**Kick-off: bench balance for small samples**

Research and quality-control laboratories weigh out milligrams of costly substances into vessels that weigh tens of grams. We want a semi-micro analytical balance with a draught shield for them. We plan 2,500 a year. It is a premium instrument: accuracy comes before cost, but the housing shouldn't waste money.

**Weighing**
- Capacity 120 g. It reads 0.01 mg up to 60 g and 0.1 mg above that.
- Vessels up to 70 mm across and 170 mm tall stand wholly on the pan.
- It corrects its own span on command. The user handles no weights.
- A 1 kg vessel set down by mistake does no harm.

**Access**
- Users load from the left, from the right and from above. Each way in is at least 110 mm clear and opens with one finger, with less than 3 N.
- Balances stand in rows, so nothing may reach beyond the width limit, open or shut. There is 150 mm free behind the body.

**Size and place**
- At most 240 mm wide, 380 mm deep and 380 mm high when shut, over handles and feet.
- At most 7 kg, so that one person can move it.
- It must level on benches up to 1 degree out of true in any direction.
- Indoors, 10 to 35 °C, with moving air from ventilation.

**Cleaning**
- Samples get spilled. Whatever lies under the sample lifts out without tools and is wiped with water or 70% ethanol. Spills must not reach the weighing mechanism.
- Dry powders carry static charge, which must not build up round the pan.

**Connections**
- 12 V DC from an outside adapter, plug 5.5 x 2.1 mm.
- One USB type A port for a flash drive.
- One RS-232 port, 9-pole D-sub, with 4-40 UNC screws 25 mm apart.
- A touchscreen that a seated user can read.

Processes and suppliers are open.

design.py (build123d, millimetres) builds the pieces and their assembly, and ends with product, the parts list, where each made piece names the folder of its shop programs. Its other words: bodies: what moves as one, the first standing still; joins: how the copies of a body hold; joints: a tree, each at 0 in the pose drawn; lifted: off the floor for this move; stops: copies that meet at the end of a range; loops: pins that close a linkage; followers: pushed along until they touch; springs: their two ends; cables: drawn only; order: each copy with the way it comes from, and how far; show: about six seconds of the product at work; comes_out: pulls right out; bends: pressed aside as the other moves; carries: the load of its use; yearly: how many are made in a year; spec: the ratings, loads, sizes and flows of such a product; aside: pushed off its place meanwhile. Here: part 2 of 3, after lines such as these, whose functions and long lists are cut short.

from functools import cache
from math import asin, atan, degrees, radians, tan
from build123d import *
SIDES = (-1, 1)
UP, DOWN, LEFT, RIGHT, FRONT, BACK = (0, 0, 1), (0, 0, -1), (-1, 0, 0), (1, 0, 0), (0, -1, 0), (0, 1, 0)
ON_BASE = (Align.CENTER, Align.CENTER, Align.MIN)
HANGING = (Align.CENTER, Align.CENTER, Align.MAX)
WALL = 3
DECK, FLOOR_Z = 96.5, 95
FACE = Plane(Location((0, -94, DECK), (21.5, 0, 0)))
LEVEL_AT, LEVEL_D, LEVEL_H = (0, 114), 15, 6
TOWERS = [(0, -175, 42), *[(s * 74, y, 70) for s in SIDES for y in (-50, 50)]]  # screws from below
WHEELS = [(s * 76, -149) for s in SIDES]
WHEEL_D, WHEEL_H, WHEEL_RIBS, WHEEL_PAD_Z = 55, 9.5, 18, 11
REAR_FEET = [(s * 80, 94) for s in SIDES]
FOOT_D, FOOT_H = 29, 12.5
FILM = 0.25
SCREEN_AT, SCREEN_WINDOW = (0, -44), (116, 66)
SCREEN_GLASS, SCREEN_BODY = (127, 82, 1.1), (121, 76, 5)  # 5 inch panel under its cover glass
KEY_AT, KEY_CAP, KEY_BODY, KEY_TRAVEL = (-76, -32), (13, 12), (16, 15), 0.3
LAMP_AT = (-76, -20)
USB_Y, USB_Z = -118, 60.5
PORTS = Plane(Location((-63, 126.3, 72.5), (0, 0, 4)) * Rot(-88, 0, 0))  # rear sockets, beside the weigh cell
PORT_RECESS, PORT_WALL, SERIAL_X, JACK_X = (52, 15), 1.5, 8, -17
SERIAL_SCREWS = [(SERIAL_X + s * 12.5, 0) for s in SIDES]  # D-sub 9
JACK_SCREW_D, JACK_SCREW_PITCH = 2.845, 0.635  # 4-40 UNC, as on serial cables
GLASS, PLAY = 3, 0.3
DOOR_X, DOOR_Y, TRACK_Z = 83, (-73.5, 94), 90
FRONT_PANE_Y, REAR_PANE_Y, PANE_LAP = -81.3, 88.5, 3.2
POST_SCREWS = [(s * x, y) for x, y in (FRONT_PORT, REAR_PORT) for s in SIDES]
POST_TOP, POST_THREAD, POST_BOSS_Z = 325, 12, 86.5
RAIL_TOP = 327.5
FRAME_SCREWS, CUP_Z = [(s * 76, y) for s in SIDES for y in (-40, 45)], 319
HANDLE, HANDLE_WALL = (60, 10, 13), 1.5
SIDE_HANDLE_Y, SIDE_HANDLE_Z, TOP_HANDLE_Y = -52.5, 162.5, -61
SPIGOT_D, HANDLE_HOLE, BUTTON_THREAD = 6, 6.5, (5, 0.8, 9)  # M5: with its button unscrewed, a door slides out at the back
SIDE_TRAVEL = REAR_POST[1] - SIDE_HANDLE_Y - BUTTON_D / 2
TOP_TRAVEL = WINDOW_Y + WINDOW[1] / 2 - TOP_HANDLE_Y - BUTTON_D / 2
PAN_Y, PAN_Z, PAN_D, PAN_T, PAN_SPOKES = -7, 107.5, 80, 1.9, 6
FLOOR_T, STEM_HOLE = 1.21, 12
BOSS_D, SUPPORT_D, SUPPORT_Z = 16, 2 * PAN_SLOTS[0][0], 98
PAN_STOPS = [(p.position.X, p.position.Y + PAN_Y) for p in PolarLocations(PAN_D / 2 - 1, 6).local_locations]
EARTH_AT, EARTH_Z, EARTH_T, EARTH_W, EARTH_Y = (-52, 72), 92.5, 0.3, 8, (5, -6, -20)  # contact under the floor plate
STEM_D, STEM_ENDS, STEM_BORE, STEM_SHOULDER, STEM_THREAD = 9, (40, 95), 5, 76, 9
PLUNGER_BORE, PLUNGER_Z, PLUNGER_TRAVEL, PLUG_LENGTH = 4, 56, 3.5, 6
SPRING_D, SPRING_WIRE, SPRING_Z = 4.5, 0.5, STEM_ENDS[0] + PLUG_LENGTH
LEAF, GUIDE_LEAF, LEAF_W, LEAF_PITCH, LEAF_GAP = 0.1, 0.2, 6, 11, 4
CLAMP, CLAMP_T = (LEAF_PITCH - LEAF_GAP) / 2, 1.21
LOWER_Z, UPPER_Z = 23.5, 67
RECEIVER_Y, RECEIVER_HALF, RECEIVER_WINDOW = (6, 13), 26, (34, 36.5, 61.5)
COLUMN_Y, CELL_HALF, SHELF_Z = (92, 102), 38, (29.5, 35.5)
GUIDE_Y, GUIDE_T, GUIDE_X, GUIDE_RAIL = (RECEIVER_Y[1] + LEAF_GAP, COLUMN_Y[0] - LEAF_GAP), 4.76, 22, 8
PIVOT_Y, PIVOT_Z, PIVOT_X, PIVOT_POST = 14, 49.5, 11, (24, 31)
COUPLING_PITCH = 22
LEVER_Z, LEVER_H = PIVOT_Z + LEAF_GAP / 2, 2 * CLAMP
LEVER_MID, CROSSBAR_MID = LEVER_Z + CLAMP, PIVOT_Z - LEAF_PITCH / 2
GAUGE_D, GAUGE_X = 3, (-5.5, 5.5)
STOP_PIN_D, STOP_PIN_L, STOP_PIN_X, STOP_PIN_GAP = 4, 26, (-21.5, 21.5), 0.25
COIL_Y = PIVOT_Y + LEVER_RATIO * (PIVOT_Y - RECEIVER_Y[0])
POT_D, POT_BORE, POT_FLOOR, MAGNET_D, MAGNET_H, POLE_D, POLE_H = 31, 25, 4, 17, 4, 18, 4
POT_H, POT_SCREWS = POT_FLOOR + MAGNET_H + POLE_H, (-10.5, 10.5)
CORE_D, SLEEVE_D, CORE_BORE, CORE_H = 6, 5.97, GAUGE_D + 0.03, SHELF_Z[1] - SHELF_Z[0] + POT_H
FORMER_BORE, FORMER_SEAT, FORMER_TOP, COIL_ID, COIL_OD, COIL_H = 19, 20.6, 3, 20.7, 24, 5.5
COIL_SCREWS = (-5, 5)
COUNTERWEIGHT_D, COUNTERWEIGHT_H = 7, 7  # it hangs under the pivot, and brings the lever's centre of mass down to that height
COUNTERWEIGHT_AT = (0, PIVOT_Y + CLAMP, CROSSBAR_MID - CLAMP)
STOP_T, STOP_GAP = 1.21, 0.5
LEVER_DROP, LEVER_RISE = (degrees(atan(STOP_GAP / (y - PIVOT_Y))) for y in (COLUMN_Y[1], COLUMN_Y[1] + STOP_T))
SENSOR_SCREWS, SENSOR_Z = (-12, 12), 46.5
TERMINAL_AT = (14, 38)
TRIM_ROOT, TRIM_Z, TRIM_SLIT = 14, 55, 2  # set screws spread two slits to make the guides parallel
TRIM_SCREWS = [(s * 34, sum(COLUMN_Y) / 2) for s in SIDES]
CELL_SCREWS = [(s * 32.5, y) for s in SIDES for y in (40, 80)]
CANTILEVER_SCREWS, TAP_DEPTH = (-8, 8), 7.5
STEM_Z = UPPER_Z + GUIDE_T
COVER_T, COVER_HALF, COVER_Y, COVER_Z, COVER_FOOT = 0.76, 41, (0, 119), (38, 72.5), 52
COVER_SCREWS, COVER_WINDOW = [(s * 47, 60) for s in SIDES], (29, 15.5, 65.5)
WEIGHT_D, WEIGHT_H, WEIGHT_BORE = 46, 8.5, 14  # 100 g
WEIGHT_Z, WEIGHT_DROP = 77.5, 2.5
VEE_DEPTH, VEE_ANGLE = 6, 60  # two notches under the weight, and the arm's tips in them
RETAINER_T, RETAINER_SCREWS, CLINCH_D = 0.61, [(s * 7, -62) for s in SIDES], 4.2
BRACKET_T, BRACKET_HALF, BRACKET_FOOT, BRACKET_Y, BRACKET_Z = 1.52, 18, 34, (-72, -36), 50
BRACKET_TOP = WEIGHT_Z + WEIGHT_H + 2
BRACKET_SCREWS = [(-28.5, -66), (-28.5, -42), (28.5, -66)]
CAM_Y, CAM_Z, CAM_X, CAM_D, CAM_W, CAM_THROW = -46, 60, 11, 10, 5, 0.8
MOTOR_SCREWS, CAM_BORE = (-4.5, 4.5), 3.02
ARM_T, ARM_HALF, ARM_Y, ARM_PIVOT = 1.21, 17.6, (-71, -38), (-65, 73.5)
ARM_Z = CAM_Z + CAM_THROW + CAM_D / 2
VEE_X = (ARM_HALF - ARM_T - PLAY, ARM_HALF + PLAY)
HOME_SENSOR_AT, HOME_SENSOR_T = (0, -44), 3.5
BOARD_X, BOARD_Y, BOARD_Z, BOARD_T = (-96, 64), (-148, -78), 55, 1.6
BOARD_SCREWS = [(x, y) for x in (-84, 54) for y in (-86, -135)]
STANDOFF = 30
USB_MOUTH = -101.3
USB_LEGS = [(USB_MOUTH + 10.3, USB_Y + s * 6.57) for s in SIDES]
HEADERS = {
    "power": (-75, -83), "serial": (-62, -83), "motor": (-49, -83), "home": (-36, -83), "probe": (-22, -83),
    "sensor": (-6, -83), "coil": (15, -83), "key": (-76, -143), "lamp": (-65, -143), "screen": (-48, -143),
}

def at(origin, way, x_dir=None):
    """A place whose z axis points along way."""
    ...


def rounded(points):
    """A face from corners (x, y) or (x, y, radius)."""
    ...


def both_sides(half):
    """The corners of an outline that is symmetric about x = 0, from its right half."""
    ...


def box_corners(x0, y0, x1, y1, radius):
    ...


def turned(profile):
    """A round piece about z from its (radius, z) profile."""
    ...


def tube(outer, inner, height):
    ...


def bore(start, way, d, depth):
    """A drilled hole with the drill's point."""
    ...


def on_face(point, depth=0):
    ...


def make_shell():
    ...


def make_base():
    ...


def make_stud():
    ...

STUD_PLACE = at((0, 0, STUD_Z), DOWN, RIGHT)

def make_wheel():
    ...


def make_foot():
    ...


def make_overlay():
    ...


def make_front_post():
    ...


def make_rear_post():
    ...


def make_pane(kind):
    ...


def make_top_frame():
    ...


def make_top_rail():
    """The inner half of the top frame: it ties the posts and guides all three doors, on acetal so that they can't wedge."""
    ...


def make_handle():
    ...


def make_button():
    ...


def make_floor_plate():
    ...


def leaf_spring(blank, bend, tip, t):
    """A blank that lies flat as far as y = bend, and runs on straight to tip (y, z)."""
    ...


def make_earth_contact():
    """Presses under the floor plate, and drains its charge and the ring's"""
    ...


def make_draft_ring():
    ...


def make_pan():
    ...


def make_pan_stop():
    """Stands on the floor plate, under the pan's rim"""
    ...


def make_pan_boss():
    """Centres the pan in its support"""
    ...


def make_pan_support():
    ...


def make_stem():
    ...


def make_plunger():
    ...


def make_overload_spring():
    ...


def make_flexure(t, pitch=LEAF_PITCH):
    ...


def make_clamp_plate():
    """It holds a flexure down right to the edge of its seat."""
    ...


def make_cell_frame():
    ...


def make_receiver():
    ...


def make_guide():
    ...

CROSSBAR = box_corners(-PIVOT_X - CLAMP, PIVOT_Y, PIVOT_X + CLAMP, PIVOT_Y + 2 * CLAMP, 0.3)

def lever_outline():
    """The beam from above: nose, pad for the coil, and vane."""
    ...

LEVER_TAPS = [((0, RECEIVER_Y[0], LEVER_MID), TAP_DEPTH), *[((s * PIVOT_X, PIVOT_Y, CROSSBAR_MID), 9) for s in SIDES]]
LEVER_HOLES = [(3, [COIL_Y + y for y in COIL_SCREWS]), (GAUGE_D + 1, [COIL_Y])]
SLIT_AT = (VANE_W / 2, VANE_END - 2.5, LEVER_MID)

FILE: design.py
def make_lever():
    """Its crossbar lies below the pivot and its nose above, so that all three flexures pull."""
    with BuildPart() as lever:
        with BuildSketch(Plane.XY.offset(LEVER_Z)):
            add(rounded(lever_outline()))
            for d, places in LEVER_HOLES:
                with Locations([(0, y) for y in places]):
                    Circle(d / 2, mode=Mode.SUBTRACT)
        extrude(amount=LEVER_H, dir=UP)
        with BuildSketch(Plane.XY.offset(CROSSBAR_MID - CLAMP)):
            add(rounded(CROSSBAR))
        extrude(amount=2 * CLAMP, dir=UP)
        with Locations((0, PIVOT_Y + CLAMP, PIVOT_Z)):
            Box(2 * CLAMP, 2 * CLAMP, LEAF_GAP)
        add([bore(mouth, BACK, 2.5, depth) for mouth, depth in LEVER_TAPS], mode=Mode.SUBTRACT)
        add([bore((x, PIVOT_Y, CROSSBAR_MID), BACK, GAUGE_D, 8) for x in GAUGE_X], mode=Mode.SUBTRACT)
        add([bore(COUNTERWEIGHT_AT, UP, 2.5, TAP_DEPTH), bore(SLIT_AT, LEFT, 1, 4)], mode=Mode.SUBTRACT)
    return lever.part


CANTILEVER_OUTLINE = both_sides([(8.5, PAN_Y - 8.5, 8), (8.5, 0, 3), (13, 4, 2), (13, RECEIVER_Y[1] + 1, 2)])
CANTILEVER_HOLES = [(x, sum(RECEIVER_Y) / 2, 2.7) for x in CANTILEVER_SCREWS]


def make_cantilever():
    with BuildPart() as arm:
        with BuildSketch():
            add(rounded(CANTILEVER_OUTLINE))
            for x, y, d in [*CANTILEVER_HOLES, (0, PAN_Y, STEM_D)]:
                with Locations((x, y)):
                    Circle(d / 2, mode=Mode.SUBTRACT)
        extrude(amount=GUIDE_T, dir=UP)
    return arm.part


def make_pot():
    r, inner, core = POT_D / 2, POT_BORE / 2, CORE_D / 2
    with BuildPart() as pot:
        add(turned([(core, 0), (r, 0), (r, POT_H), (inner, POT_H), (inner, POT_FLOOR), (core, POT_FLOOR)]))
        with Locations([(x, 0) for x in POT_SCREWS]):
            Cylinder(1.5, POT_FLOOR, align=ON_BASE, mode=Mode.SUBTRACT)
    return pot.part


def make_core_sleeve():
    """Centres pot, magnet and pole plate on the shelf; it takes the probe from below, and the coil's gauge pin from above."""
    return tube(SLEEVE_D, CORE_BORE, CORE_H)


def make_magnet():
    return tube(MAGNET_D, CORE_D + 0.2, MAGNET_H)


def make_pole():
    return tube(POLE_D, CORE_D, POLE_H)


def former_profile():
    """From the mouth: the coil's seat with its lead-in, and the flange."""
    seat, r = FORMER_SEAT / 2, COIL_OD / 2
    return [(seat - 0.2, 0), (seat, 0.5), (seat, COIL_H), (r, COIL_H), (r, COIL_H + FORMER_TOP)]


def make_former():
    inner, top, gauge = FORMER_BORE / 2, COIL_H + FORMER_TOP, CORE_BORE / 2
    with BuildPart() as former:
        add(turned([(inner, 0), *former_profile(), (gauge, top), (gauge, COIL_H), (inner, COIL_H)]))
        with Locations([(0, y) for y in COIL_SCREWS]):
            Cylinder(1.25, top, align=ON_BASE, mode=Mode.SUBTRACT)
    return former.part


def make_coil():
    return tube(COIL_OD, COIL_ID, COIL_H)


def make_counterweight():
    return tube(COUNTERWEIGHT_D, 2.7, COUNTERWEIGHT_H)


def make_stop_plate():
    """A bridge over the lever, in (x, z); the notch of the cell frame is the lower stop."""
    low, stop = SENSOR_Z - 5, LEVER_Z + LEVER_H + STOP_GAP
    with BuildPart() as plate:
        with BuildSketch():
            add(rounded(both_sides([(4.5, stop, 0.6), (4.5, low, 1), (16, low, 2), (16, UPPER_Z - 3, 2)])))
            with Locations([(x, SENSOR_Z) for x in SENSOR_SCREWS]):
                Circle(1.5, mode=Mode.SUBTRACT)
        extrude(amount=STOP_T, dir=UP)
    return plate.part


def channel(half, low, high, t, up=False):
    """Corners of a U of outside half width half, open downward or upward, with inside radius t."""
    web, rim, step = (low, high, t) if up else (high, low, -t)
    return [(half, rim), (half, web, 2 * t), (-half, web, 2 * t), (-half, rim), (t - half, rim), (t - half, web + step, t), (half - t, web + step, t), (half - t, rim)]


def hat(half, foot, low, high, t):
    """Corners of a U with two feet; half and high are inside, and the inside radius is t."""
    outside = both_sides([(foot, low + t), (half + t, low + t, t), (half + t, high + t, 2 * t)])
    inside = both_sides([(foot, low), (half, low, 2 * t), (half, high, t)])
    return outside + inside[::-1]


def make_cell_cover():
    """A box, shut but for a window round the cantilever and two holes over the trim screws."""
    t, (front, back), (low, high), (width, depth, sill) = COVER_T, COVER_Y, COVER_Z, COVER_WINDOW
    with BuildPart() as cover:
        with BuildSketch(Plane.XZ.offset(-front - t)):
            add(rounded(hat(COVER_HALF, COVER_FOOT, low, high, t)))
        extrude(amount=back - front - 2 * t, dir=BACK)
        with BuildSketch(Plane.YZ):
            with Locations(((front + back) / 2, 0)):
                add(rounded(channel((back - front) / 2 + t, low, high + t, t)))
        extrude(amount=COVER_HALF - t, both=True)
        with Locations((0, front, sill)):
            Box(width, 2 * depth, high, align=ON_BASE, mode=Mode.SUBTRACT)
        with BuildSketch():
            with Locations(COVER_SCREWS):
                Circle(1.7)
            with Locations(TRIM_SCREWS):
                Circle(2)
        extrude(amount=high + t, mode=Mode.SUBTRACT)
    return cover.part


# ---------------------------------------------------------------- calibration unit

VEE_SLOPE = tan(radians(VEE_ANGLE / 2))


def weight_profile():
    r, inner, edge = WEIGHT_D / 2, WEIGHT_BORE / 2, 0.5
    return [(inner + edge, 0), (r - edge, 0), (r, edge), (r, WEIGHT_H - edge), (r - edge, WEIGHT_H), (inner, WEIGHT_H), (inner, edge)]


def make_weight():
    mouth = VEE_DEPTH * VEE_SLOPE
    with BuildPart() as weight:
        add(turned(weight_profile()))
        with BuildPart(mode=Mode.SUBTRACT):
            with BuildSketch(Plane.YZ.offset(VEE_X[0])):
                add(rounded([(-mouth, 0), (mouth, 0), (0, VEE_DEPTH)]))
            extrude(amount=VEE_X[1] - VEE_X[0], dir=RIGHT)
            with Locations([(x, 0) for x in VEE_X]):
                Cone(mouth, 0, VEE_DEPTH, align=ON_BASE)
            mirror(about=Plane.YZ)
    return weight.part


MOTOR_HOLES = [(CAM_Y, 4.3), *[(CAM_Y + y, 1.8) for y in MOTOR_SCREWS]]
DRIVER_SLOT = (15, 5)


def make_bracket():
    outer = BRACKET_HALF + BRACKET_T
    with BuildPart() as bracket:
        with BuildSketch(Plane.XZ.offset(-BRACKET_Y[0])):
            add(rounded(hat(BRACKET_HALF, BRACKET_FOOT, BRACKET_Z, BRACKET_TOP - BRACKET_T, BRACKET_T)))
        extrude(amount=BRACKET_Y[1] - BRACKET_Y[0], dir=BACK)
        with BuildSketch():
            with Locations(BRACKET_SCREWS):
                Circle(1.7)
            with Locations(RETAINER_SCREWS):
                Circle(CLINCH_D / 2)
            with Locations(HOME_SENSOR_AT):
                Circle(1.45)
        extrude(amount=BRACKET_TOP, mode=Mode.SUBTRACT)
        with BuildSketch(Plane.YZ):
            for y, d in MOTOR_HOLES:
                with Locations((y, CAM_Z)):
                    Circle(d / 2)
        extrude(amount=outer, mode=Mode.SUBTRACT)
        with BuildSketch(Plane.YZ):
            with Locations((CAM_Y, CAM_Z)):
                SlotOverall(*DRIVER_SLOT)
        extrude(amount=-outer, mode=Mode.SUBTRACT)
        add(bore((outer, *ARM_PIVOT), LEFT, 2.98, 2 * outer), mode=Mode.SUBTRACT)
    return bracket.part


def arm_side():
    """One cheek of the lifting arm in (y, z); its tip fills a notch of the weight."""
    low, top, tip, flank = ARM_Z + 3.5, ARM_Z + 8.5, WEIGHT_Z + VEE_DEPTH, VEE_DEPTH + 1.5
    half = flank * VEE_SLOPE
    return [
        (ARM_Y[1], low, 0.6), (PAN_Y + half, low, 2), (PAN_Y + half, tip - flank, 1), (PAN_Y, tip, 1),
        (PAN_Y - half, tip - flank, 1), (PAN_Y - half, top, 1),
        (ARM_Y[1], top, 5), (ARM_PIVOT[0] + 5, top + 4, 5), (ARM_Y[0], top + 4, 3),
    ]


def make_lifting_arm():
    with BuildPart() as arm:
        with BuildSketch(Plane.XZ.offset(-ARM_Y[0])):
            add(rounded(channel(ARM_HALF, ARM_Z, BRACKET_TOP, ARM_T, up=True)))
        extrude(amount=PAN_Y + 10 - ARM_Y[0], dir=BACK)
        with BuildSketch(Plane.YZ):
            add(rounded([(ARM_Y[1], ARM_Z - 1), *arm_side(), (ARM_Y[0], ARM_Z - 1)]))
            with Locations(ARM_PIVOT):
                Circle(3.03 / 2, mode=Mode.SUBTRACT)
        extrude(amount=ARM_HALF + 1, both=True, mode=Mode.INTERSECT)
    return arm.part


def make_cam():
    with BuildPart() as cam:
        with BuildSketch():
            Circle(CAM_D / 2)
            with Locations((0, -CAM_THROW)):
                Circle(CAM_BORE / 2, mode=Mode.SUBTRACT)
        extrude(amount=CAM_W)
        with Locations(at((0, -CAM_THROW, CAM_W / 2), BACK)):
            Cylinder(1.25, CAM_D, align=ON_BASE, mode=Mode.SUBTRACT)
    return cam.part


RETAINER_BEND_Y = BRACKET_Y[1] + 2
RETAINER_DIP = degrees(atan((BRACKET_TOP - WEIGHT_Z - WEIGHT_H) / (PAN_Y - RETAINER_BEND_Y)))
RETAINER_OUTLINE = both_sides([(13, BRACKET_Y[0] + 4, 2), (13, PAN_Y, 1), (7, PAN_Y, 1), (7, RETAINER_BEND_Y + 8, 6)])


def retainer_blank():
    with BuildSketch() as blank:
        add(rounded(RETAINER_OUTLINE))
        with Locations(RETAINER_SCREWS):
            Circle(1.45, mode=Mode.SUBTRACT)
        with Locations(HOME_SENSOR_AT):
            Circle(3, mode=Mode.SUBTRACT)
    return blank.sketch


def make_retainer():
    """A forked leaf spring that presses the parked weight onto the lifting arm."""
    return leaf_spring(retainer_blank(), RETAINER_BEND_Y, (PAN_Y, WEIGHT_Z + WEIGHT_H - BRACKET_TOP), RETAINER_T)


def make_board():
    with BuildPart() as board:
        with BuildSketch():
            add(rounded([corner[:2] for corner in box_corners(BOARD_X[0], BOARD_Y[0], BOARD_X[1], BOARD_Y[1], 0)]))
            with Locations(BOARD_SCREWS):
                Circle(1.6, mode=Mode.SUBTRACT)
            with Locations(USB_LEGS):
                Circle(1.15, mode=Mode.SUBTRACT)
        extrude(amount=BOARD_T, dir=UP)
    return board.part


# ---------------------------------------------------------------- bought parts

def make_screw(d, length, head, height, socket=True):
    with BuildPart() as screw:
        Cylinder(head / 2, height, align=ON_BASE)
        fillet(screw.edges().sort_by(Axis.Z)[-1], height * (0.1 if socket and head < 1.85 * d else 0.5))
        Cylinder(d / 2, length, align=HANGING)
        with BuildSketch(Plane.XY.offset(height)):
            if socket:
                RegularPolygon(0.37 * d, 6, major_radius=False)
            else:
                Rectangle(d, 0.2 * d)
                Rectangle(0.2 * d, d)
        extrude(amount=-height / 2, mode=Mode.SUBTRACT)
    return screw.part


def make_set_screw(d, length):
    with BuildPart() as screw:
        Cylinder(d / 2, length, align=HANGING)
        chamfer(screw.edges().sort_by(Axis.Z)[0], 0.11 * d)
        with BuildSketch():
            RegularPolygon(d / 4, 6, major_radius=False)
        extrude(amount=-0.39 * min(length, 6), mode=Mode.SUBTRACT)
    return screw.part


def make_clinch_nut():
    return turned([(1.25, -0.9), (CLINCH_D / 2, -0.9), (CLINCH_D / 2, 0), (3.15, 0), (3.15, 1.5), (1.25, 1.5)])


def make_standoff(length, across=5.5, d=3):
    with BuildPart() as standoff:
        with BuildSketch():
            RegularPolygon(across / 2, 6, major_radius=False)
        extrude(amount=length)
        with Locations((0, 0, length)):
            Cylinder(d / 2, min(7, length - 1), align=HANGING, mode=Mode.SUBTRACT)
        Cylinder(d / 2, 5, align=HANGING)
    return standoff.part


def make_screen():
    with BuildPart() as screen:
        Box(*SCREEN_GLASS, align=ON_BASE)
        Box(*SCREEN_BODY, align=HANGING)
    return screen.part


def make_key():
    with BuildPart() as key:
        Box(*KEY_BODY, SCREEN_GLASS[2], align=ON_BASE)
        with BuildSketch(Plane.XY.offset(SCREEN_GLASS[2] - 0.3 - KEY_TRAVEL)):
            RectangleRounded(KEY_CAP[0] + 0.1, KEY_CAP[1] + 0.1, 1)
        extrude(amount=1, mode=Mode.SUBTRACT)
    return key.part


def make_key_cap():
    """The key's embossed film stands as a cap in a window of the overlay"""
    with BuildPart() as cap:
        with BuildSketch():
            RectangleRounded(*KEY_CAP, 1)
        extrude(amount=0.3 + FILM + KEY_TRAVEL)
    return cap.part


def make_lamp():
    with BuildPart() as lamp:
        add(turned([(0, 0), (1.9, 0), (1.9, 1), (1.5, 1), (1.5, 5.16, 1.45), (0, 5.16)]))
        Box(3, 0.5, 4, align=HANGING)
    return lamp.part


def make_level():
    r = LEVEL_D / 2
    return turned([(0, 0), (r, 0), (r, LEVEL_H, 0.5), (r - 2, LEVEL_H), (r - 2.5, LEVEL_H - 1.2), (2, LEVEL_H - 0.6), (0, LEVEL_H - 0.6)])


def make_usb_socket():
    """USB type A receptacle, for a 12 x 4.5 plug; its mouth is at x = 0."""
    with BuildPart() as socket:
        with Locations((7, 0, 0)):
            Box(14, 13.1, 6.8, align=ON_BASE)
        with Locations((0, 0, USB_Z - BOARD_Z - BOARD_T)):
            Box(18, 12.5, 5.1, mode=Mode.SUBTRACT)
            with Locations((5, 0, 1)):
                Box(8.4, 11.1, 1.8)
    return socket.part


def make_serial_socket():
    """D-sub 9 socket with threaded flange."""
    with BuildPart() as socket:
        Box(31, 12.5, 3, align=HANGING)
        Box(19, 10, 9, align=HANGING)
        with BuildSketch():
            Trapezoid(16.3, 7.9, 80)
            fillet(vertices(), 2)
        extrude(amount=6)
        with Locations([(2.77 * k / 2, 1.42 if k % 2 else -1.42, 6) for k in range(-4, 5)]):
            Hole(0.55, 5)
        with GridLocations(25, 0, 2, 1):
            Hole(JACK_SCREW_D / 2)
    return socket.part


def make_jack():
    return turned([(0, -13), (3.25, -13), (3.25, -8), (4, -8), (4, 0), (5, 0), (5, 2), (2.85, 2), (2.85, -7), (1, -7), (1, 1), (0, 1)])


def make_nut(d, across, height):
    with BuildPart() as nut:
        with BuildSketch():
            RegularPolygon(across / 2, 6, major_radius=False)
            Circle(d / 2, mode=Mode.SUBTRACT)
        extrude(amount=height)
    return nut.part


def make_null_sensor():
    """A lamp and a split photodiode on the two sides of a slot, in (x, z, -y)."""
    with BuildPart() as sensor:
        with Locations((0, SENSOR_Z, 0)):
            Box(31, 6, 2, align=HANGING)
        with Locations((0, SENSOR_Z + 4.5, 0)):
            Box(17, 15, 10, align=HANGING)
        with Locations((0, LEVER_MID + 1, 0)):
            Box(7, 12, 10, align=HANGING, mode=Mode.SUBTRACT)
        with Locations([(x, SENSOR_Z, 0) for x in SENSOR_SCREWS]):
            Hole(1.4)
    return sensor.part


def make_home_sensor():
    with BuildPart() as sensor:
        Box(18, 6, HOME_SENSOR_T, align=HANGING)
        with Locations((6.5, 0, 0)):
            Box(5, 6, 15, align=HANGING)
        Hole(1.4)
    return sensor.part


def make_probe():
    return turned([(0, -4), (2.25, -4), (2.25, 0), (1.5, 0), (1.5, 13), (0, 13)])


def make_ring_terminal():
    with BuildPart() as terminal:
        with BuildSketch():
            Circle(3)
            with Locations((0, 7)):
                Rectangle(3, 10)
            Circle(1.6, mode=Mode.SUBTRACT)
        extrude(amount=0.8)
    return terminal.part


def make_terminal():
    with BuildPart() as terminal:
        Box(6, 4, 3, align=ON_BASE)
        with GridLocations(2, 0, 2, 1):
            Cylinder(0.4, 12, align=ON_BASE)
    return terminal.part


def make_motor():
    with BuildPart() as motor:
        Box(12, 10, 9, align=HANGING)
        with BuildSketch(Plane.XY.offset(-9)):
            Circle(6)
            Rectangle(12, 10, mode=Mode.INTERSECT)
        extrude(amount=-15)
        Cylinder(2, 0.7, align=ON_BASE)
        with Locations((0, 0, 0.7)):
            Hole(1.53, 5.7)
        with Locations([(y, 0, 0) for y in MOTOR_SCREWS]):
            Hole(0.8, 2.5)
    return motor.part


def make_motor_shaft():
    with BuildPart() as shaft:
        with Locations((0, 0, -5)):
            Cylinder(1.5, 15, align=ON_BASE)
        with Locations((0, 1.5, 2)):
            Box(4, 1, 9, align=ON_BASE, mode=Mode.SUBTRACT)
    return shaft.part


def make_pin(d, length):
    with BuildPart() as pin:
        Cylinder(d / 2, length, align=ON_BASE)
        chamfer(pin.edges().filter_by(GeomType.CIRCLE), d / 10)
    return pin.part


# ---------------------------------------------------------------- places

GUIDE_HINGES = (GUIDE_Y[0] - LEAF_GAP / 2, GUIDE_Y[1] + LEAF_GAP / 2)
GUIDE_LEAVES = [at((s * GUIDE_X, y, z), way, RIGHT) for z, way in ((UPPER_Z, UP), (LOWER_Z, DOWN)) for y in GUIDE_HINGES for s in SIDES]
PIVOTS = [at((s * PIVOT_X, PIVOT_Y, PIVOT_Z), FRONT, RIGHT) for s in SIDES]
COUPLING = at((0, RECEIVER_Y[0], LEVER_MID - COUPLING_PITCH / 2), FRONT, RIGHT)
LEAF_ENDS = [
    place * Pos(0, s * pitch / 2, t)
    for places, pitch, t in ((GUIDE_LEAVES, LEAF_PITCH, GUIDE_LEAF), (PIVOTS, LEAF_PITCH, LEAF), ([COUPLING], COUPLING_PITCH, LEAF))
    for place in places for s in SIDES
]
HANDLES = [
    *[at((s * (DOOR_X + GLASS), SIDE_HANDLE_Y, SIDE_HANDLE_Z), (s, 0, 0), UP) for s in SIDES],
    Pos(0, TOP_HANDLE_Y, RAIL_TOP + GLASS),
]
MOTOR = at((BRACKET_HALF + BRACKET_T, CAM_Y, CAM_Z), LEFT, FRONT)
STOP = at((0, COLUMN_Y[1] + STOP_T, 0), FRONT, RIGHT)
POCKET = FILM + SCREEN_GLASS[2]
STANDOFFS = [*[(x, y, BOARD_Z) for x, y in BOARD_SCREWS], *[(x, y, BRACKET_Z) for x, y in BRACKET_SCREWS]]
POT_Z = SHELF_Z[1]
COIL_Z = LEVER_Z - FORMER_TOP - COIL_H

if __name__ == "__main__":
    stud, wheel, foot, handle, button = make_stud(), make_wheel(), make_foot(), make_handle(), make_button()
    front_post, rear_post, side_door, guide, pan_stop = make_front_post(), make_rear_post(), make_pane("side"), make_guide(), make_pan_stop()
    flexure, pivot_flexure, clamp_plate, stop_pin = make_flexure(GUIDE_LEAF), make_flexure(LEAF), make_clamp_plate(), make_pin(STOP_PIN_D, STOP_PIN_L)
    washer, clinch_nut, standoff, jack_screw = tube(9, 4.3, 0.8), make_clinch_nut(), make_standoff(STANDOFF), make_standoff(5, 4.75, JACK_SCREW_D)
    small_screw, flexure_screw, sensor_screw, coil_screw, long_screw = (make_screw(2.5, length, 4.5, 2.5) for length in (5, 6, 8, 10, 12))
    cantilever_screw = make_screw(2.5, 10, 4.7, 1.4)
    cell_screw, top_screw, post_screw = make_screw(4, 12, 7, 4), make_screw(4, 12, 7.6, 2.2), make_screw(4, 16, 7, 4)
    pot_screw, pan_screw, motor_screw = make_screw(3, 10, 5.5, 3), make_screw(3, 6, 5.6, 2.4, False), make_screw(1.6, 3, 3.2, 1.3, False)
    shell_screw, frame_screw = make_screw(3.5, 13, 6.6, 2.9, False), make_screw(2.9, 9.5, 5.5, 2.4, False)
    assembly = Compound(children=[
        Location() * make_base(),  # Base-1
        Location() * make_shell(),  # Shell-1
        *[at((x, y, z - WALL), DOWN) * shell_screw for x, y, z in TOWERS],  # Shell screw
        *[Pos(x, y) * wheel for x, y in WHEELS],  # Levelling wheel
        *[Pos(x, y) * foot for x, y in REAR_FEET],  # Rear foot
        *[Pos(x, y) * STUD_PLACE * stud for x, y in WHEELS + REAR_FEET],  # Foot stud
        FACE.location * Pos(Z=-FILM) * make_overlay(),  # Overlay-1
        FACE.location * Pos(*SCREEN_AT, -POCKET) * make_screen(),  # Touchscreen-1
        FACE.location * Pos(*KEY_AT, -POCKET) * make_key(),  # Power key-1
        FACE.location * Pos(*KEY_AT, -FILM - 0.3) * make_key_cap(),  # Key cap-1
        Pos(on_face(LAMP_AT)) * Pos(Z=-5.05) * make_lamp(),  # Lamp-1
        Pos(*LEVEL_AT, DECK - LEVEL_H) * make_level(),  # Bubble level-1
        PORTS.location * Pos(SERIAL_X, 0, -PORT_WALL) * make_serial_socket(),  # Serial socket-1
        *[PORTS.location * Pos(x, y) * jack_screw for x, y in SERIAL_SCREWS],  # Jack screw
        PORTS.location * Pos(JACK_X, 0) * make_jack(),  # Power jack-1
        PORTS.location * Pos(JACK_X, 0, -PORT_WALL - 4) * make_nut(8, 13, 4),  # Jack nut-1
        *[place * front_post for place in (Location((0, 0, POST_TOP), (0, 180, 0)), Pos(Z=FLOOR_Z))],  # Front post
        *[place * rear_post for place in (Location((0, 0, POST_TOP), (0, 180, 0)), Pos(Z=FLOOR_Z))],  # Rear post
        *[at((x, y, z), way) * washer for z, way in ((POST_BOSS_Z, DOWN), (RAIL_TOP, UP)) for x, y in POST_SCREWS],  # Post washer
        *[at((x, y, POST_BOSS_Z - 0.8), DOWN) * post_screw for x, y in POST_SCREWS],  # Post screw
        Plane.XZ.offset(-FRONT_PANE_Y - GLASS).location * make_pane("front"),  # Front pane-1
        Plane.XZ.offset(-REAR_PANE_Y - GLASS).location * make_pane("rear"),  # Rear pane-1
        *[Plane.YZ.offset(x).location * side_door for x in (-DOOR_X - GLASS, DOOR_X)],  # Side door
        Pos(Z=RAIL_TOP) * make_pane("top"),  # Top door-1
        *[place * handle for place in HANDLES],  # Handle
        *[place * Location((0, 0, -GLASS), (180, 0, 0)) * button for place in HANDLES],  # Button
        Location() * make_top_rail(),  # Top rail-1
        *[Pos(x, y, RAIL_TOP + 0.8) * top_screw for x, y in POST_SCREWS],  # Rail screw
        Location() * make_top_frame(),  # Top frame-1
        *[at((x, y, CUP_Z), DOWN) * frame_screw for x, y in FRAME_SCREWS],  # Frame screw
        Pos(Z=FLOOR_Z) * make_floor_plate(),  # Floor plate-1
        *[Pos(x, y, FLOOR_Z + FLOOR_T) * pan_stop for x, y in PAN_STOPS],  # Pan stop
        Pos(*EARTH_AT, EARTH_Z) * make_earth_contact(),  # Earth contact-1
        Pos(*EARTH_AT, EARTH_Z + EARTH_T) * make_screw(3, 8, 5.7, 1.65),  # Earth screw-1
        Pos(*EARTH_AT, EARTH_Z - WALL - 0.8) * make_ring_terminal(),  # Earth terminal-1
        at((*EARTH_AT, EARTH_Z - WALL - 0.8), DOWN) * make_nut(3, 5.5, 2.4),  # Earth nut-1
        Pos(0, PAN_Y, FLOOR_Z + FLOOR_T) * make_draft_ring(),  # Draft ring-1
        Pos(0, PAN_Y, PAN_Z) * make_pan(),  # Pan-1
        Pos(0, PAN_Y, PAN_Z - PAN_T) * make_pan_boss(),  # Pan boss-1
        Pos(0, PAN_Y, SUPPORT_Z) * make_pan_support(),  # Pan support-1
        Pos(0, PAN_Y) * make_stem(),  # Stem-1
        Pos(0, PAN_Y) * make_plunger(),  # Plunger-1
        Pos(0, PAN_Y, SPRING_Z) * make_overload_spring(),  # Overload spring-1
        at((0, PAN_Y, STEM_ENDS[0]), DOWN) * make_set_screw(6, PLUG_LENGTH),  # Stem screw-1
        Location() * make_cell_frame(),  # Cell frame-1
        *[Pos(x, y, SHELF_Z[1]) * cell_screw for x, y in CELL_SCREWS],  # Cell screw
        *[Pos(x, y, UPPER_Z) * make_set_screw(3, UPPER_Z - TRIM_Z) for x, y in TRIM_SCREWS],  # Trim screw
        *[at((x, PIVOT_POST[1], CROSSBAR_MID), FRONT) * stop_pin for x in STOP_PIN_X],  # Stop pin
        Location() * make_receiver(),  # Receiver-1
        Location() * make_lever(),  # Lever-1
        *[Pos(Z=z) * guide for z in (UPPER_Z - GUIDE_T, LOWER_Z)],  # Guide
        *[place * flexure for place in GUIDE_LEAVES],  # Flexure
        *[place * pivot_flexure for place in PIVOTS],  # Pivot flexure
        COUPLING * make_flexure(LEAF, COUPLING_PITCH),  # Coupling flexure-1
        *[place * clamp_plate for place in LEAF_ENDS],  # Clamp plate
        *[place * Pos(Z=CLAMP_T) * flexure_screw for place in LEAF_ENDS],  # Flexure screw
        Pos(Z=UPPER_Z) * make_cantilever(),  # Cantilever-1
        *[Pos(x, sum(RECEIVER_Y) / 2, STEM_Z) * cantilever_screw for x in CANTILEVER_SCREWS],  # Cantilever screw
        Pos(0, COIL_Y, POT_Z) * make_pot(),  # Magnet pot-1
        *[at((x, COIL_Y, SHELF_Z[0]), DOWN) * pot_screw for x in POT_SCREWS],  # Pot screw
        Pos(0, COIL_Y, SHELF_Z[0]) * make_core_sleeve(),  # Core sleeve-1
        Pos(0, COIL_Y, POT_Z + POT_FLOOR) * make_magnet(),  # Magnet-1
        Pos(0, COIL_Y, POT_Z + POT_FLOOR + MAGNET_H) * make_pole(),  # Pole plate-1
        Pos(0, COIL_Y, COIL_Z) * make_former(),  # Coil former-1
        Pos(0, COIL_Y, COIL_Z) * make_coil(),  # Coil-1
        *[Pos(0, COIL_Y + y, LEVER_Z + LEVER_H) * coil_screw for y in COIL_SCREWS],  # Coil screw
        at(COUNTERWEIGHT_AT, DOWN) * make_counterweight(),  # Counterweight-1
        at(COUNTERWEIGHT_AT, DOWN) * Pos(Z=COUNTERWEIGHT_H) * long_screw,  # Counterweight screw-1
        STOP * make_stop_plate(),  # Stop plate-1
        STOP * make_null_sensor(),  # Null sensor-1
        *[at((x, COLUMN_Y[1] + STOP_T + 2, SENSOR_Z), BACK) * sensor_screw for x in SENSOR_SCREWS],  # Sensor screw
        Pos(0, COIL_Y, SHELF_Z[0]) * make_probe(),  # Temperature probe-1
        Pos(*TERMINAL_AT, SHELF_Z[1]) * make_terminal(),  # Coil terminal-1
        Location() * make_cell_cover(),  # Cell cover-1
        *[Pos(x, y, COVER_Z[0] + COVER_T) * pan_screw for x, y in COVER_SCREWS],  # Cover screw
        Pos(0, PAN_Y, WEIGHT_Z) * make_weight(),  # Calibration weight-1
        Location() * make_bracket(),  # Bracket-1
        Location() * make_lifting_arm(),  # Lifting arm-1
        at((-20, *ARM_PIVOT), RIGHT) * make_pin(3, 40),  # Pivot pin-1
        MOTOR * make_motor(),  # Gear motor-1
        MOTOR * make_motor_shaft(),  # Motor shaft-1
        *[at((BRACKET_HALF, CAM_Y + y, CAM_Z), LEFT) * motor_screw for y in MOTOR_SCREWS],  # Motor screw
        at((CAM_X + CAM_W, CAM_Y, CAM_Z + CAM_THROW), LEFT, FRONT) * make_cam(),  # Cam-1
        Pos(CAM_X + CAM_W / 2, CAM_Y, CAM_Z + 5) * make_set_screw(2.5, 4),  # Cam screw-1
        Pos(Z=BRACKET_TOP) * make_retainer(),  # Retainer-1
        *[Pos(x, y, BRACKET_TOP + RETAINER_T) * small_screw for x, y in RETAINER_SCREWS],  # Retainer screw
        *[at((x, y, BRACKET_TOP - BRACKET_T), DOWN) * clinch_nut for x, y in RETAINER_SCREWS],  # Retainer nut
        Pos(*HOME_SENSOR_AT, BRACKET_TOP - BRACKET_T) * make_home_sensor(),  # Home sensor-1
        Pos(*HOME_SENSOR_AT, BRACKET_TOP) * sensor_screw,  # Home sensor screw-1
        at((*HOME_SENSOR_AT, BRACKET_TOP - BRACKET_T - HOME_SENSOR_T), DOWN) * make_nut(2.5, 5, 2),  # Home sensor nut-1
        Pos(Z=BOARD_Z) * make_board(),  # Main board-1
        Pos(USB_MOUTH, USB_Y, BOARD_Z + BOARD_T) * make_usb_socket(),  # USB socket-1
        *[Pos(x, y, z - STANDOFF) * standoff for x, y, z in STANDOFFS],  # Standoff
        *[Pos(x, y, BOARD_Z + BOARD_T) * pan_screw for x, y in BOARD_SCREWS],  # Board screw
        *[Pos(x, y, BRACKET_Z + BRACKET_T) * pan_screw for x, y in BRACKET_SCREWS],  # Bracket screw
    ])


def copies(name, *numbers):
    """Names of the copies 1 to n of a piece, or of first to last."""
    first, last = numbers if len(numbers) == 2 else (1, *numbers)
    return [f"{name}-{k}" for k in range(first, last + 1)]


def made(folder, material, finish, **more):
    return {"folder": folder, "material": material, "finish": finish, **more}


def unit(name, finish, grams, **more):
    return {"bought": name, "finish": finish, "grams": grams, **more}


def thread(male, d, pitch, start, end):
    return {"male": male, "d": d, "pitch": pitch, "from": start, "to": end}


def put(names, way, travel):
    return {"put": [names] if isinstance(names, str) else names, "from": way, "travel": travel}


def fixings(numbers, kinds=("Clamp plate", "Flexure screw")):
    return [f"{kind}-{k}" for kind in kinds for k in numbers]


def clamp_leaves(numbers, way):
    return [put(fixings(numbers, [kind]), way, 12) for kind in ("Clamp plate", "Flexure screw")]


def hinge(name, on, moves, y, z, **more):
    return {"name": name, "type": "hinge", "on": on, "moves": moves, "at": (0, y, z), "axis": RIGHT, **more}


def slide(name, on, start, axis, travel, **more):
    return {"name": name, "type": "slide", "on": on, "moves": name, "at": start, "axis": axis, "range": travel, **more}

def lead(header, *through, d=2.5, finish="grey plastic", pin=0, shift=(0, 0, 0)):
    """A cable from a header of the main board; points are on the frame unless they name a body."""
    x, y = HEADERS[header]
    points = [p if len(tuple(p)) == 2 else ("frame", p) for p in through]
    return {"d": d, "finish": finish, "through": [("frame", (x + pin, y, BOARD_Z + BOARD_T + 6), UP), *[(body, Vector(p) + shift) for body, p in points]]}


def twin(header, spread, *through, d=1, **more):
    """The red and the black wire of a two-pole part, side by side."""
    return [lead(header, *through, d=d, finish=f"{colour} plastic", pin=s, shift=Vector(spread) * s, **more) for s, colour in zip(SIDES, ("red", "black"))]


def act(name, joint, start, end, grip, where, by, curve, hold="Base-1"):
    return {"act": name, "joint": joint, "from": start, "to": end, "grip": grip, "at": where, "hold": hold, "by": by, "curve": curve, "source": "worked"}


def grip(handle):
    return (handle * Pos(Z=HANDLE[2] / 2)).position


def sliding(start, end, first, last):
    """A door's curve: breakaway, friction that changes as the door overhangs its track, and the rise at its stop."""
    step = (end - start) / 100
    middle = ((start + end) / 2, min(first, last))
    return [(start, 0), (start + step, 1.2 * first), (start + 3 * step, first), middle, (end - step, last), (end, last + 1)]


ALU, SHEET_ALU, STAINLESS = "aluminium 6061-T6", "aluminium 5052-H32", "stainless steel 304"
GREY, IVORY = "#9b9b98 plastic", "#c9c8bd plastic"
MOTOR_NAME, KEY_NAME = "N20 gear motor 5 V 15 rpm 0.3 W", "sealed membrane key with metal dome 2.5 N"
JACK_TAGS = PORTS.from_local_coords((JACK_X, 0, -13))
ARM_DROP = degrees(asin(2 * CAM_THROW / (CAM_Y - ARM_PIVOT[0])))
GUIDE_SWING = 1.5 * LEVER_DROP * (PIVOT_Y - RECEIVER_Y[0]) / (GUIDE_HINGES[1] - GUIDE_HINGES[0])
DOORS = [("left door", "Side door-1"), ("right door", "Side door-2"), ("top door", "Top door-1")]
FEET = {  # name: copy, place, height of its pad, mm that it screws in and out
    **{f"{side} foot": (f"Levelling wheel-{k}", WHEELS[k - 1], WHEEL_PAD_Z, (WHEEL_H - WHEEL_PAD_Z, 16)) for k, side in enumerate(("left", "right"), 1)},
    **{f"{side} rear foot": (f"Rear foot-{k}", REAR_FEET[k - 1], FOOT_H, (0, 14.5)) for k, side in enumerate(("left", "right"), 1)},
}
CLAMPS = {  # which flexure screws and clamp plates sit on what
    "upper guide": (2, 4, 5, 7), "lower guide": (9, 11, 14, 16), "lever": (17, 19, 22), "receiver": (1, 3, 10, 12, 21),
}

product = {
    "name": "Semi-micro analytical balance, 120 g",
    "yearly": 2500,
    "pieces": {
        "Base": made("base", "aluminium A380", "#b4b4ae paint"),
        "Shell": made("shell", "ABS", "#ebebe9 plastic"),
        "Levelling wheel": made("levelling_wheel", "PA6", "black plastic"),
        "Rear foot": made("rear_foot", "PA6", "black plastic"),
        "Overlay": made("overlay", "polyester film", "#d6d6da plastic"),
        "Front post": made("front_post", "aluminium 6063-T6", "aluminium"),
        "Rear post": made("rear_post", "aluminium 6063-T6", "aluminium"),
        "Front pane": made("front_pane", "soda-lime glass", "clear"),
        "Rear pane": made("rear_pane", "soda-lime glass", "clear"),
        "Side door": made("side_door", "soda-lime glass", "clear"),
        "Top door": made("top_door", "soda-lime glass", "clear"),
        "Handle": made("handle", "ABS", IVORY, threads=[thread(False, *BUTTON_THREAD[:2], (0, 0, 0), (0, 0, BUTTON_THREAD[2] + 1.5))]),
        "Button": made("button", "ABS", IVORY, threads=[thread(True, *BUTTON_THREAD[:2], (0, 0, PLAY - GLASS), (0, 0, -GLASS - BUTTON_THREAD[2]))]),
        "Top rail": made("top_rail", "acetal (POM)", GREY),
        "Top frame": made("top_frame", "ABS", GREY),
        "Floor plate": made("floor_plate", STAINLESS, "stainless steel"),
        "Pan stop": made("pan_stop", STAINLESS, "stainless steel"),
        "Earth contact": made("earth_contact", "phosphor bronze", "bronze", flexible=True),
        "Draft ring": made("draft_ring", ALU, "aluminium"),
        "Pan": made("pan", STAINLESS, "stainless steel"),
        "Pan boss": made("pan_boss", STAINLESS, "stainless steel"),
        "Pan support": made("pan_support", ALU, "aluminium"),
        "Stem": made("stem", ALU, "aluminium"),
        "Plunger": made("plunger", "brass C360", "brass"),
        "Overload spring": made("overload_spring", STAINLESS, "stainless steel"),
        "Cantilever": made("cantilever", SHEET_ALU, "aluminium"),
        "Cell frame": made("cell_frame", ALU, "aluminium"),
        "Receiver": made("receiver", ALU, "aluminium"),
        "Lever": made("lever", ALU, "aluminium"),
        "Guide": made("guide", SHEET_ALU, "aluminium"),
        "Flexure": made("flexure", "beryllium copper", "copper", flexible=True),
        "Pivot flexure": made("pivot_flexure", "beryllium copper", "copper", flexible=True),
        "Clamp plate": made("clamp_plate", STAINLESS, "stainless steel"),
        "Core sleeve": made("core_sleeve", "brass C360", "brass"),
        "Coupling flexure": made("coupling_flexure", "beryllium copper", "copper", flexible=True),
        "Magnet pot": made("magnet_pot", "free-cutting steel 11SMnPb30", "nickel"),
        "Pole plate": made("pole_plate", "free-cutting steel 11SMnPb30", "nickel"),
        "Magnet": made("magnet", "magnet SmCo", "nickel"),
        "Coil former": made("coil_former", ALU, "aluminium"),
        "Coil": made("coil", "copper winding", "copper"),
        "Counterweight": made("counterweight", "brass C360", "brass"),
        "Stop plate": made("stop_plate", STAINLESS, "stainless steel"),
        "Cell cover": made("cell_cover", "galvanised steel DX51D", "zinc steel"),
        "Calibration weight": made("calibration_weight", "stainless steel 316", "stainless steel"),
        "Bracket": made("bracket", STAINLESS, "stainless steel"),
        "Lifting arm": made("lifting_arm", STAINLESS, "stainless steel"),
        "Cam": made("cam", "brass C360", "brass"),
        "Retainer": made("retainer", "stainless spring steel 301", "stainless steel", flexible=True),
        "Main board": made("main_board", "FR4", "#1f6b3a plastic"),
        "Touchscreen": unit("5 inch touch display module, serial, 5 V 1.2 W", "#a9e2f7 plastic", 95),
        "Power key": unit(KEY_NAME, "white plastic", 0.5),
        "Key cap": unit(KEY_NAME, "#dfe6ee plastic", 0.2),
        "Lamp": {"bought": "LED 3", "finish": "#173d25 plastic"},
        "Bubble level": unit("bull's-eye level 15 x 6", "chrome", 2),
        "USB socket": unit("USB type A socket, right angle", "blackened steel", 2),
        "Serial socket": unit("D-sub 9 socket with threaded flange", "zinc steel", 7, threads=[thread(False, JACK_SCREW_D, JACK_SCREW_PITCH, (s * 12.5, 0, 0), (s * 12.5, 0, -3)) for s in SIDES]),
        "Jack screw": unit("D-sub jack screw 4-40 UNC", "nickel", 1, threads=[thread(True, JACK_SCREW_D, JACK_SCREW_PITCH, (0, 0, 0), (0, 0, -5))]),
        "Power jack": {"bought": "JACK 5.5x2.1"},
        "Jack nut": {"bought": "ISO4035 M8x1"},
        "Null sensor": unit("slotted position sensor, infrared emitter and split photodiode, 20 uA/mm", "black plastic", 3),
        "Home sensor": unit("reflective optical sensor, 5 mm range", "black plastic", 1),
        "Temperature probe": unit("NTC temperature probe 10k, sleeve 3 x 13", "brass", 0.5),
        "Coil terminal": unit("pin header, two poles, 2 mm pitch", "black plastic", 0.2),
        "Gear motor": unit(MOTOR_NAME, "zinc steel", 9, threads=[thread(False, 1.6, 0.35, (y, 0, 0), (y, 0, -2.5)) for y in MOTOR_SCREWS]),
        "Motor shaft": unit(MOTOR_NAME, "stainless steel", 1),
        "Standoff": unit("hexagon spacer M3 x 30, male and female", "brass", 6, threads=[thread(True, 3, 0.5, (0, 0, 0), (0, 0, -5)), thread(False, 3, 0.5, (0, 0, STANDOFF), (0, 0, STANDOFF - 7))]),
        "Foot stud": {"bought": "ISO4017 M6x20"},
        "Retainer nut": {"bought": "CLINCH M2.5", "material": "stainless steel 17-4PH", "finish": "stainless steel"},  # the hardened kind, for stainless sheet
        "Home sensor nut": {"bought": "ISO4032 M2.5"},
        "Pivot pin": {"bought": "ISO2338 3x40"},
        "Stop pin": {"bought": f"ISO2338 {STOP_PIN_D}x{STOP_PIN_L}"},
        "Coil screw": {"bought": "ISO4762 M2.5x10", "material": "stainless steel 316"},  # non-magnetic
        "Counterweight screw": {"bought": "ISO4762 M2.5x12", "material": "stainless steel 316"},
        "Earth screw": {"bought": "ISO7380 M3x8", "material": STAINLESS, "finish": "stainless steel"},
        "Earth nut": {"bought": "ISO4032 M3"},
        "Earth terminal": unit("ring terminal M3", "nickel", 0.4),
        "Post washer": {"bought": "ISO7089 M4"},
        # post, rail, stem, trim, cam, coil, counterweight and motor screws are set with thread locker, the earth screw with sealant
        **{f"{name} screw": {"bought": size} for name, size in {
            "Shell": "TAPPING 3.5x13", "Frame": "TAPPING 2.9x9.5", "Post": "ISO4762 M4x16", "Rail": "ISO7380 M4x12",
            "Cell": "ISO4762 M4x12", "Flexure": "ISO4762 M2.5x6", "Cantilever": "ISO7380 M2.5x10", "Pot": "ISO4762 M3x10",
            "Stem": "ISO4026 M6x6", "Trim": "ISO4026 M3x12", "Cam": "ISO4026 M2.5x4",
            "Sensor": "ISO4762 M2.5x8", "Cover": "ISO7045 M3x6", "Motor": "ISO7045 M1.6x3",
            "Retainer": "ISO4762 M2.5x5", "Home sensor": "ISO4762 M2.5x8", "Board": "ISO7045 M3x6", "Bracket": "ISO7045 M3x6",
        }.items()},
    },
    "bodies": {
        "frame": ["Base-1"],
        **{body: [glass, f"Handle-{k}", f"Button-{k}"] for k, (body, glass) in enumerate(DOORS, 1)},
        **{name: [foot, f"Foot stud-{k}"] for k, (name, (foot, *rest)) in enumerate(FEET.items(), 1)},
        "key": ["Key cap-1"],
        "lever": ["Lever-1", "Coil former-1", "Coil-1", *copies("Coil screw", 2), "Counterweight-1", "Counterweight screw-1", *fixings(CLAMPS["lever"])],
        "upper guide": ["Guide-1", *fixings(CLAMPS["upper guide"])],
        "lower guide": ["Guide-2", *fixings(CLAMPS["lower guide"])],
        "receiver": ["Receiver-1", "Cantilever-1", *copies("Cantilever screw", 2), "Stem-1", *copies("Flexure", 2), *copies("Flexure", 5, 6),
                     "Stem screw-1", "Overload spring-1", *fixings(CLAMPS["receiver"])],
        "plunger": ["Plunger-1"],
        "coupling": ["Coupling flexure-1"],
        "support": ["Pan support-1"],
        "pan": ["Pan-1", "Pan boss-1"],
        "floor": ["Floor plate-1", *copies("Pan stop", 6)],
        "ring": ["Draft ring-1"],
        "cam": ["Cam-1", "Cam screw-1", "Motor shaft-1"],
        "arm": ["Lifting arm-1"],
        "weight": ["Calibration weight-1"],
    },
    "joins": [
        # overlay, screen and key stick by adhesive film
        *[[f"{piece}-1", "Shell-1", "glue"] for piece in ("Overlay", "Touchscreen", "Power key", "Lamp", "Bubble level")],
        *[[foot, f"Foot stud-{k}", "overmould"] for k, foot in enumerate(copies("Levelling wheel", 2) + copies("Rear foot", 2), 1)],
        ["Overlay-1", "Power key-1", "glue"],
        ["Pan boss-1", "Pan-1", "weld"],
        *[[stop, "Floor plate-1", "weld"] for stop in copies("Pan stop", 6)],
        ["Stem-1", "Cantilever-1", "press"],
        *[[pin, "Cell frame-1", "press"] for pin in copies("Stop pin", 2)],
        ["Core sleeve-1", "Magnet pot-1", "glue"],
        ["Magnet-1", "Magnet pot-1", "glue"],
        ["Pole plate-1", "Magnet-1", "glue"],
        ["Coil-1", "Coil former-1", "glue"],
        ["Temperature probe-1", "Core sleeve-1", "glue"],
        ["Coil terminal-1", "Cell frame-1", "glue"],
        *[[piece, "Bracket-1", "press"] for piece in ("Pivot pin-1", *copies("Retainer nut", 2))],
        ["USB socket-1", "Main board-1", "solder"],
    ],
    "joints": [
        *[slide(body, "frame", (s * (DOOR_X + GLASS / 2), 0, TRACK_Z), BACK, (0, SIDE_TRAVEL)) for s, (body, glass) in zip(SIDES, DOORS)],
        slide("top door", "frame", (0, 0, RAIL_TOP), BACK, (0, TOP_TRAVEL)),
        # in use a foot stays on the bench and lifts the balance itself
        *[{"name": name, "type": "screw", "on": "frame", "moves": name, "at": (*place, pad), "axis": DOWN, "pitch": 1,
           "range": [360 * mm for mm in travel], "lifted": True, "comes_out": True} for name, (foot, place, pad, travel) in FEET.items()],
        slide("key", "frame", on_face(KEY_AT), -FACE.z_dir, (0, KEY_TRAVEL)),
        hinge("lever", "frame", "lever", PIVOT_Y, PIVOT_Z, range=(-LEVER_DROP, LEVER_RISE), flexes="Pivot flexure-1", holds_by="load"),
        hinge("upper guide", "frame", "upper guide", GUIDE_HINGES[1], UPPER_Z, range=(-GUIDE_SWING, GUIDE_SWING), flexes="Flexure-3", holds_by="load"),
        hinge("lower guide", "frame", "lower guide", GUIDE_HINGES[1], LOWER_Z, range=(-GUIDE_SWING, GUIDE_SWING), flexes="Flexure-7", holds_by="load"),
        hinge("receiver", "lower guide", "receiver", GUIDE_HINGES[0], LOWER_Z, range=(-GUIDE_SWING, GUIDE_SWING), flexes="Flexure-5", holds_by="load"),
        hinge("coupling", "lever", "coupling", RECEIVER_Y[0], PIVOT_Z, range=(-1.5 * LEVER_DROP, 1.5 * LEVER_DROP), flexes="Coupling flexure-1", holds_by="load"),
        # the bare plunger's range, which takes it under the collar's rim; with support and pan on, the pan lands on its stops after 1.5 mm
        slide("plunger", "receiver", (0, PAN_Y, STEM_SHOULDER), DOWN, (0, PLUNGER_TRAVEL)),
        # support, pan, ring and floor plate come out through any open door
        slide("support", "plunger", (0, PAN_Y, SUPPORT_Z), UP, (0, 35), loose=True, after={"pan": 50, "top door": TOP_TRAVEL}),
        slide("pan", "support", (0, PAN_Y, PAN_Z), UP, (0, 50), loose=True, after={"top door": TOP_TRAVEL}),
        slide("ring", "floor", (0, PAN_Y, FLOOR_Z + FLOOR_T), UP, (0, 35), lifts_off=True, comes_out=True, after={"top door": TOP_TRAVEL}),
        slide("floor", "frame", (0, PAN_Y, FLOOR_Z), UP, (0, 15), lifts_off=True, after={"pan": 50, "support": 35, "ring": 35, "left door": SIDE_TRAVEL}),
        hinge("cam", "frame", "cam", CAM_Y, CAM_Z),
        hinge("arm", "frame", "arm", *ARM_PIVOT, range=(-ARM_DROP - 0.5, 0)),
        # the weight has no guide: it lies on the arm or on the stem's seat
        slide("weight", "frame", (0, PAN_Y, WEIGHT_Z), UP, (-WEIGHT_DROP, 0), lifts_off=True),
    ],
    "loops": [
        {"between": ["upper guide", "receiver"], "at": (0, GUIDE_HINGES[0], UPPER_Z), "axis": RIGHT},
        {"between": ["coupling", "receiver"], "at": (0, RECEIVER_Y[0], LEVER_MID - COUPLING_PITCH + LEAF_PITCH / 2), "axis": RIGHT},
    ],
    "followers": [
        {"joint": "arm", "between": ["Lifting arm-1", "Cam-1"], "toward": -1},
        {"joint": "weight", "between": ["Calibration weight-1", "Lifting arm-1"], "toward": -1},
    ],
    "springs": [{"copy": "Overload spring-1", "from": ["receiver", (0, PAN_Y, SPRING_Z)], "to": ["plunger", (0, PAN_Y, PLUNGER_Z)]}],
    "bends": [["Retainer-1", "Calibration weight-1"], ["Earth contact-1", "Floor plate-1"]],
    "stops": [
        *[{"joint": body, "at": 0, "between": [glass, f"Front post-{k}"]} for k, (body, glass) in enumerate(DOORS[:2], 1)],
        *[{"joint": body, "at": SIDE_TRAVEL, "between": [f"Button-{k}", f"Rear post-{k}"]} for k, (body, glass) in enumerate(DOORS[:2], 1)],
        {"joint": "top door", "at": 0, "between": ["Top door-1", "Top frame-1"]},
        {"joint": "top door", "at": TOP_TRAVEL, "between": ["Button-3", "Top rail-1"]},
        {"joint": "lever", "at": -LEVER_DROP, "between": ["Lever-1", "Cell frame-1"]},
        {"joint": "lever", "at": LEVER_RISE, "between": ["Lever-1", "Stop plate-1"]},
        {"joint": "plunger", "at": 0, "between": ["Plunger-1", "Stem-1"]},
        {"joint": "plunger", "at": PLUNGER_TRAVEL, "between": ["Plunger-1", "Stem screw-1"]},
        {"joint": "weight", "at": -WEIGHT_DROP, "between": ["Calibration weight-1", "Stem-1"]},
        {"joint": "key", "at": KEY_TRAVEL, "between": ["Key cap-1", "Power key-1"]},
    ],
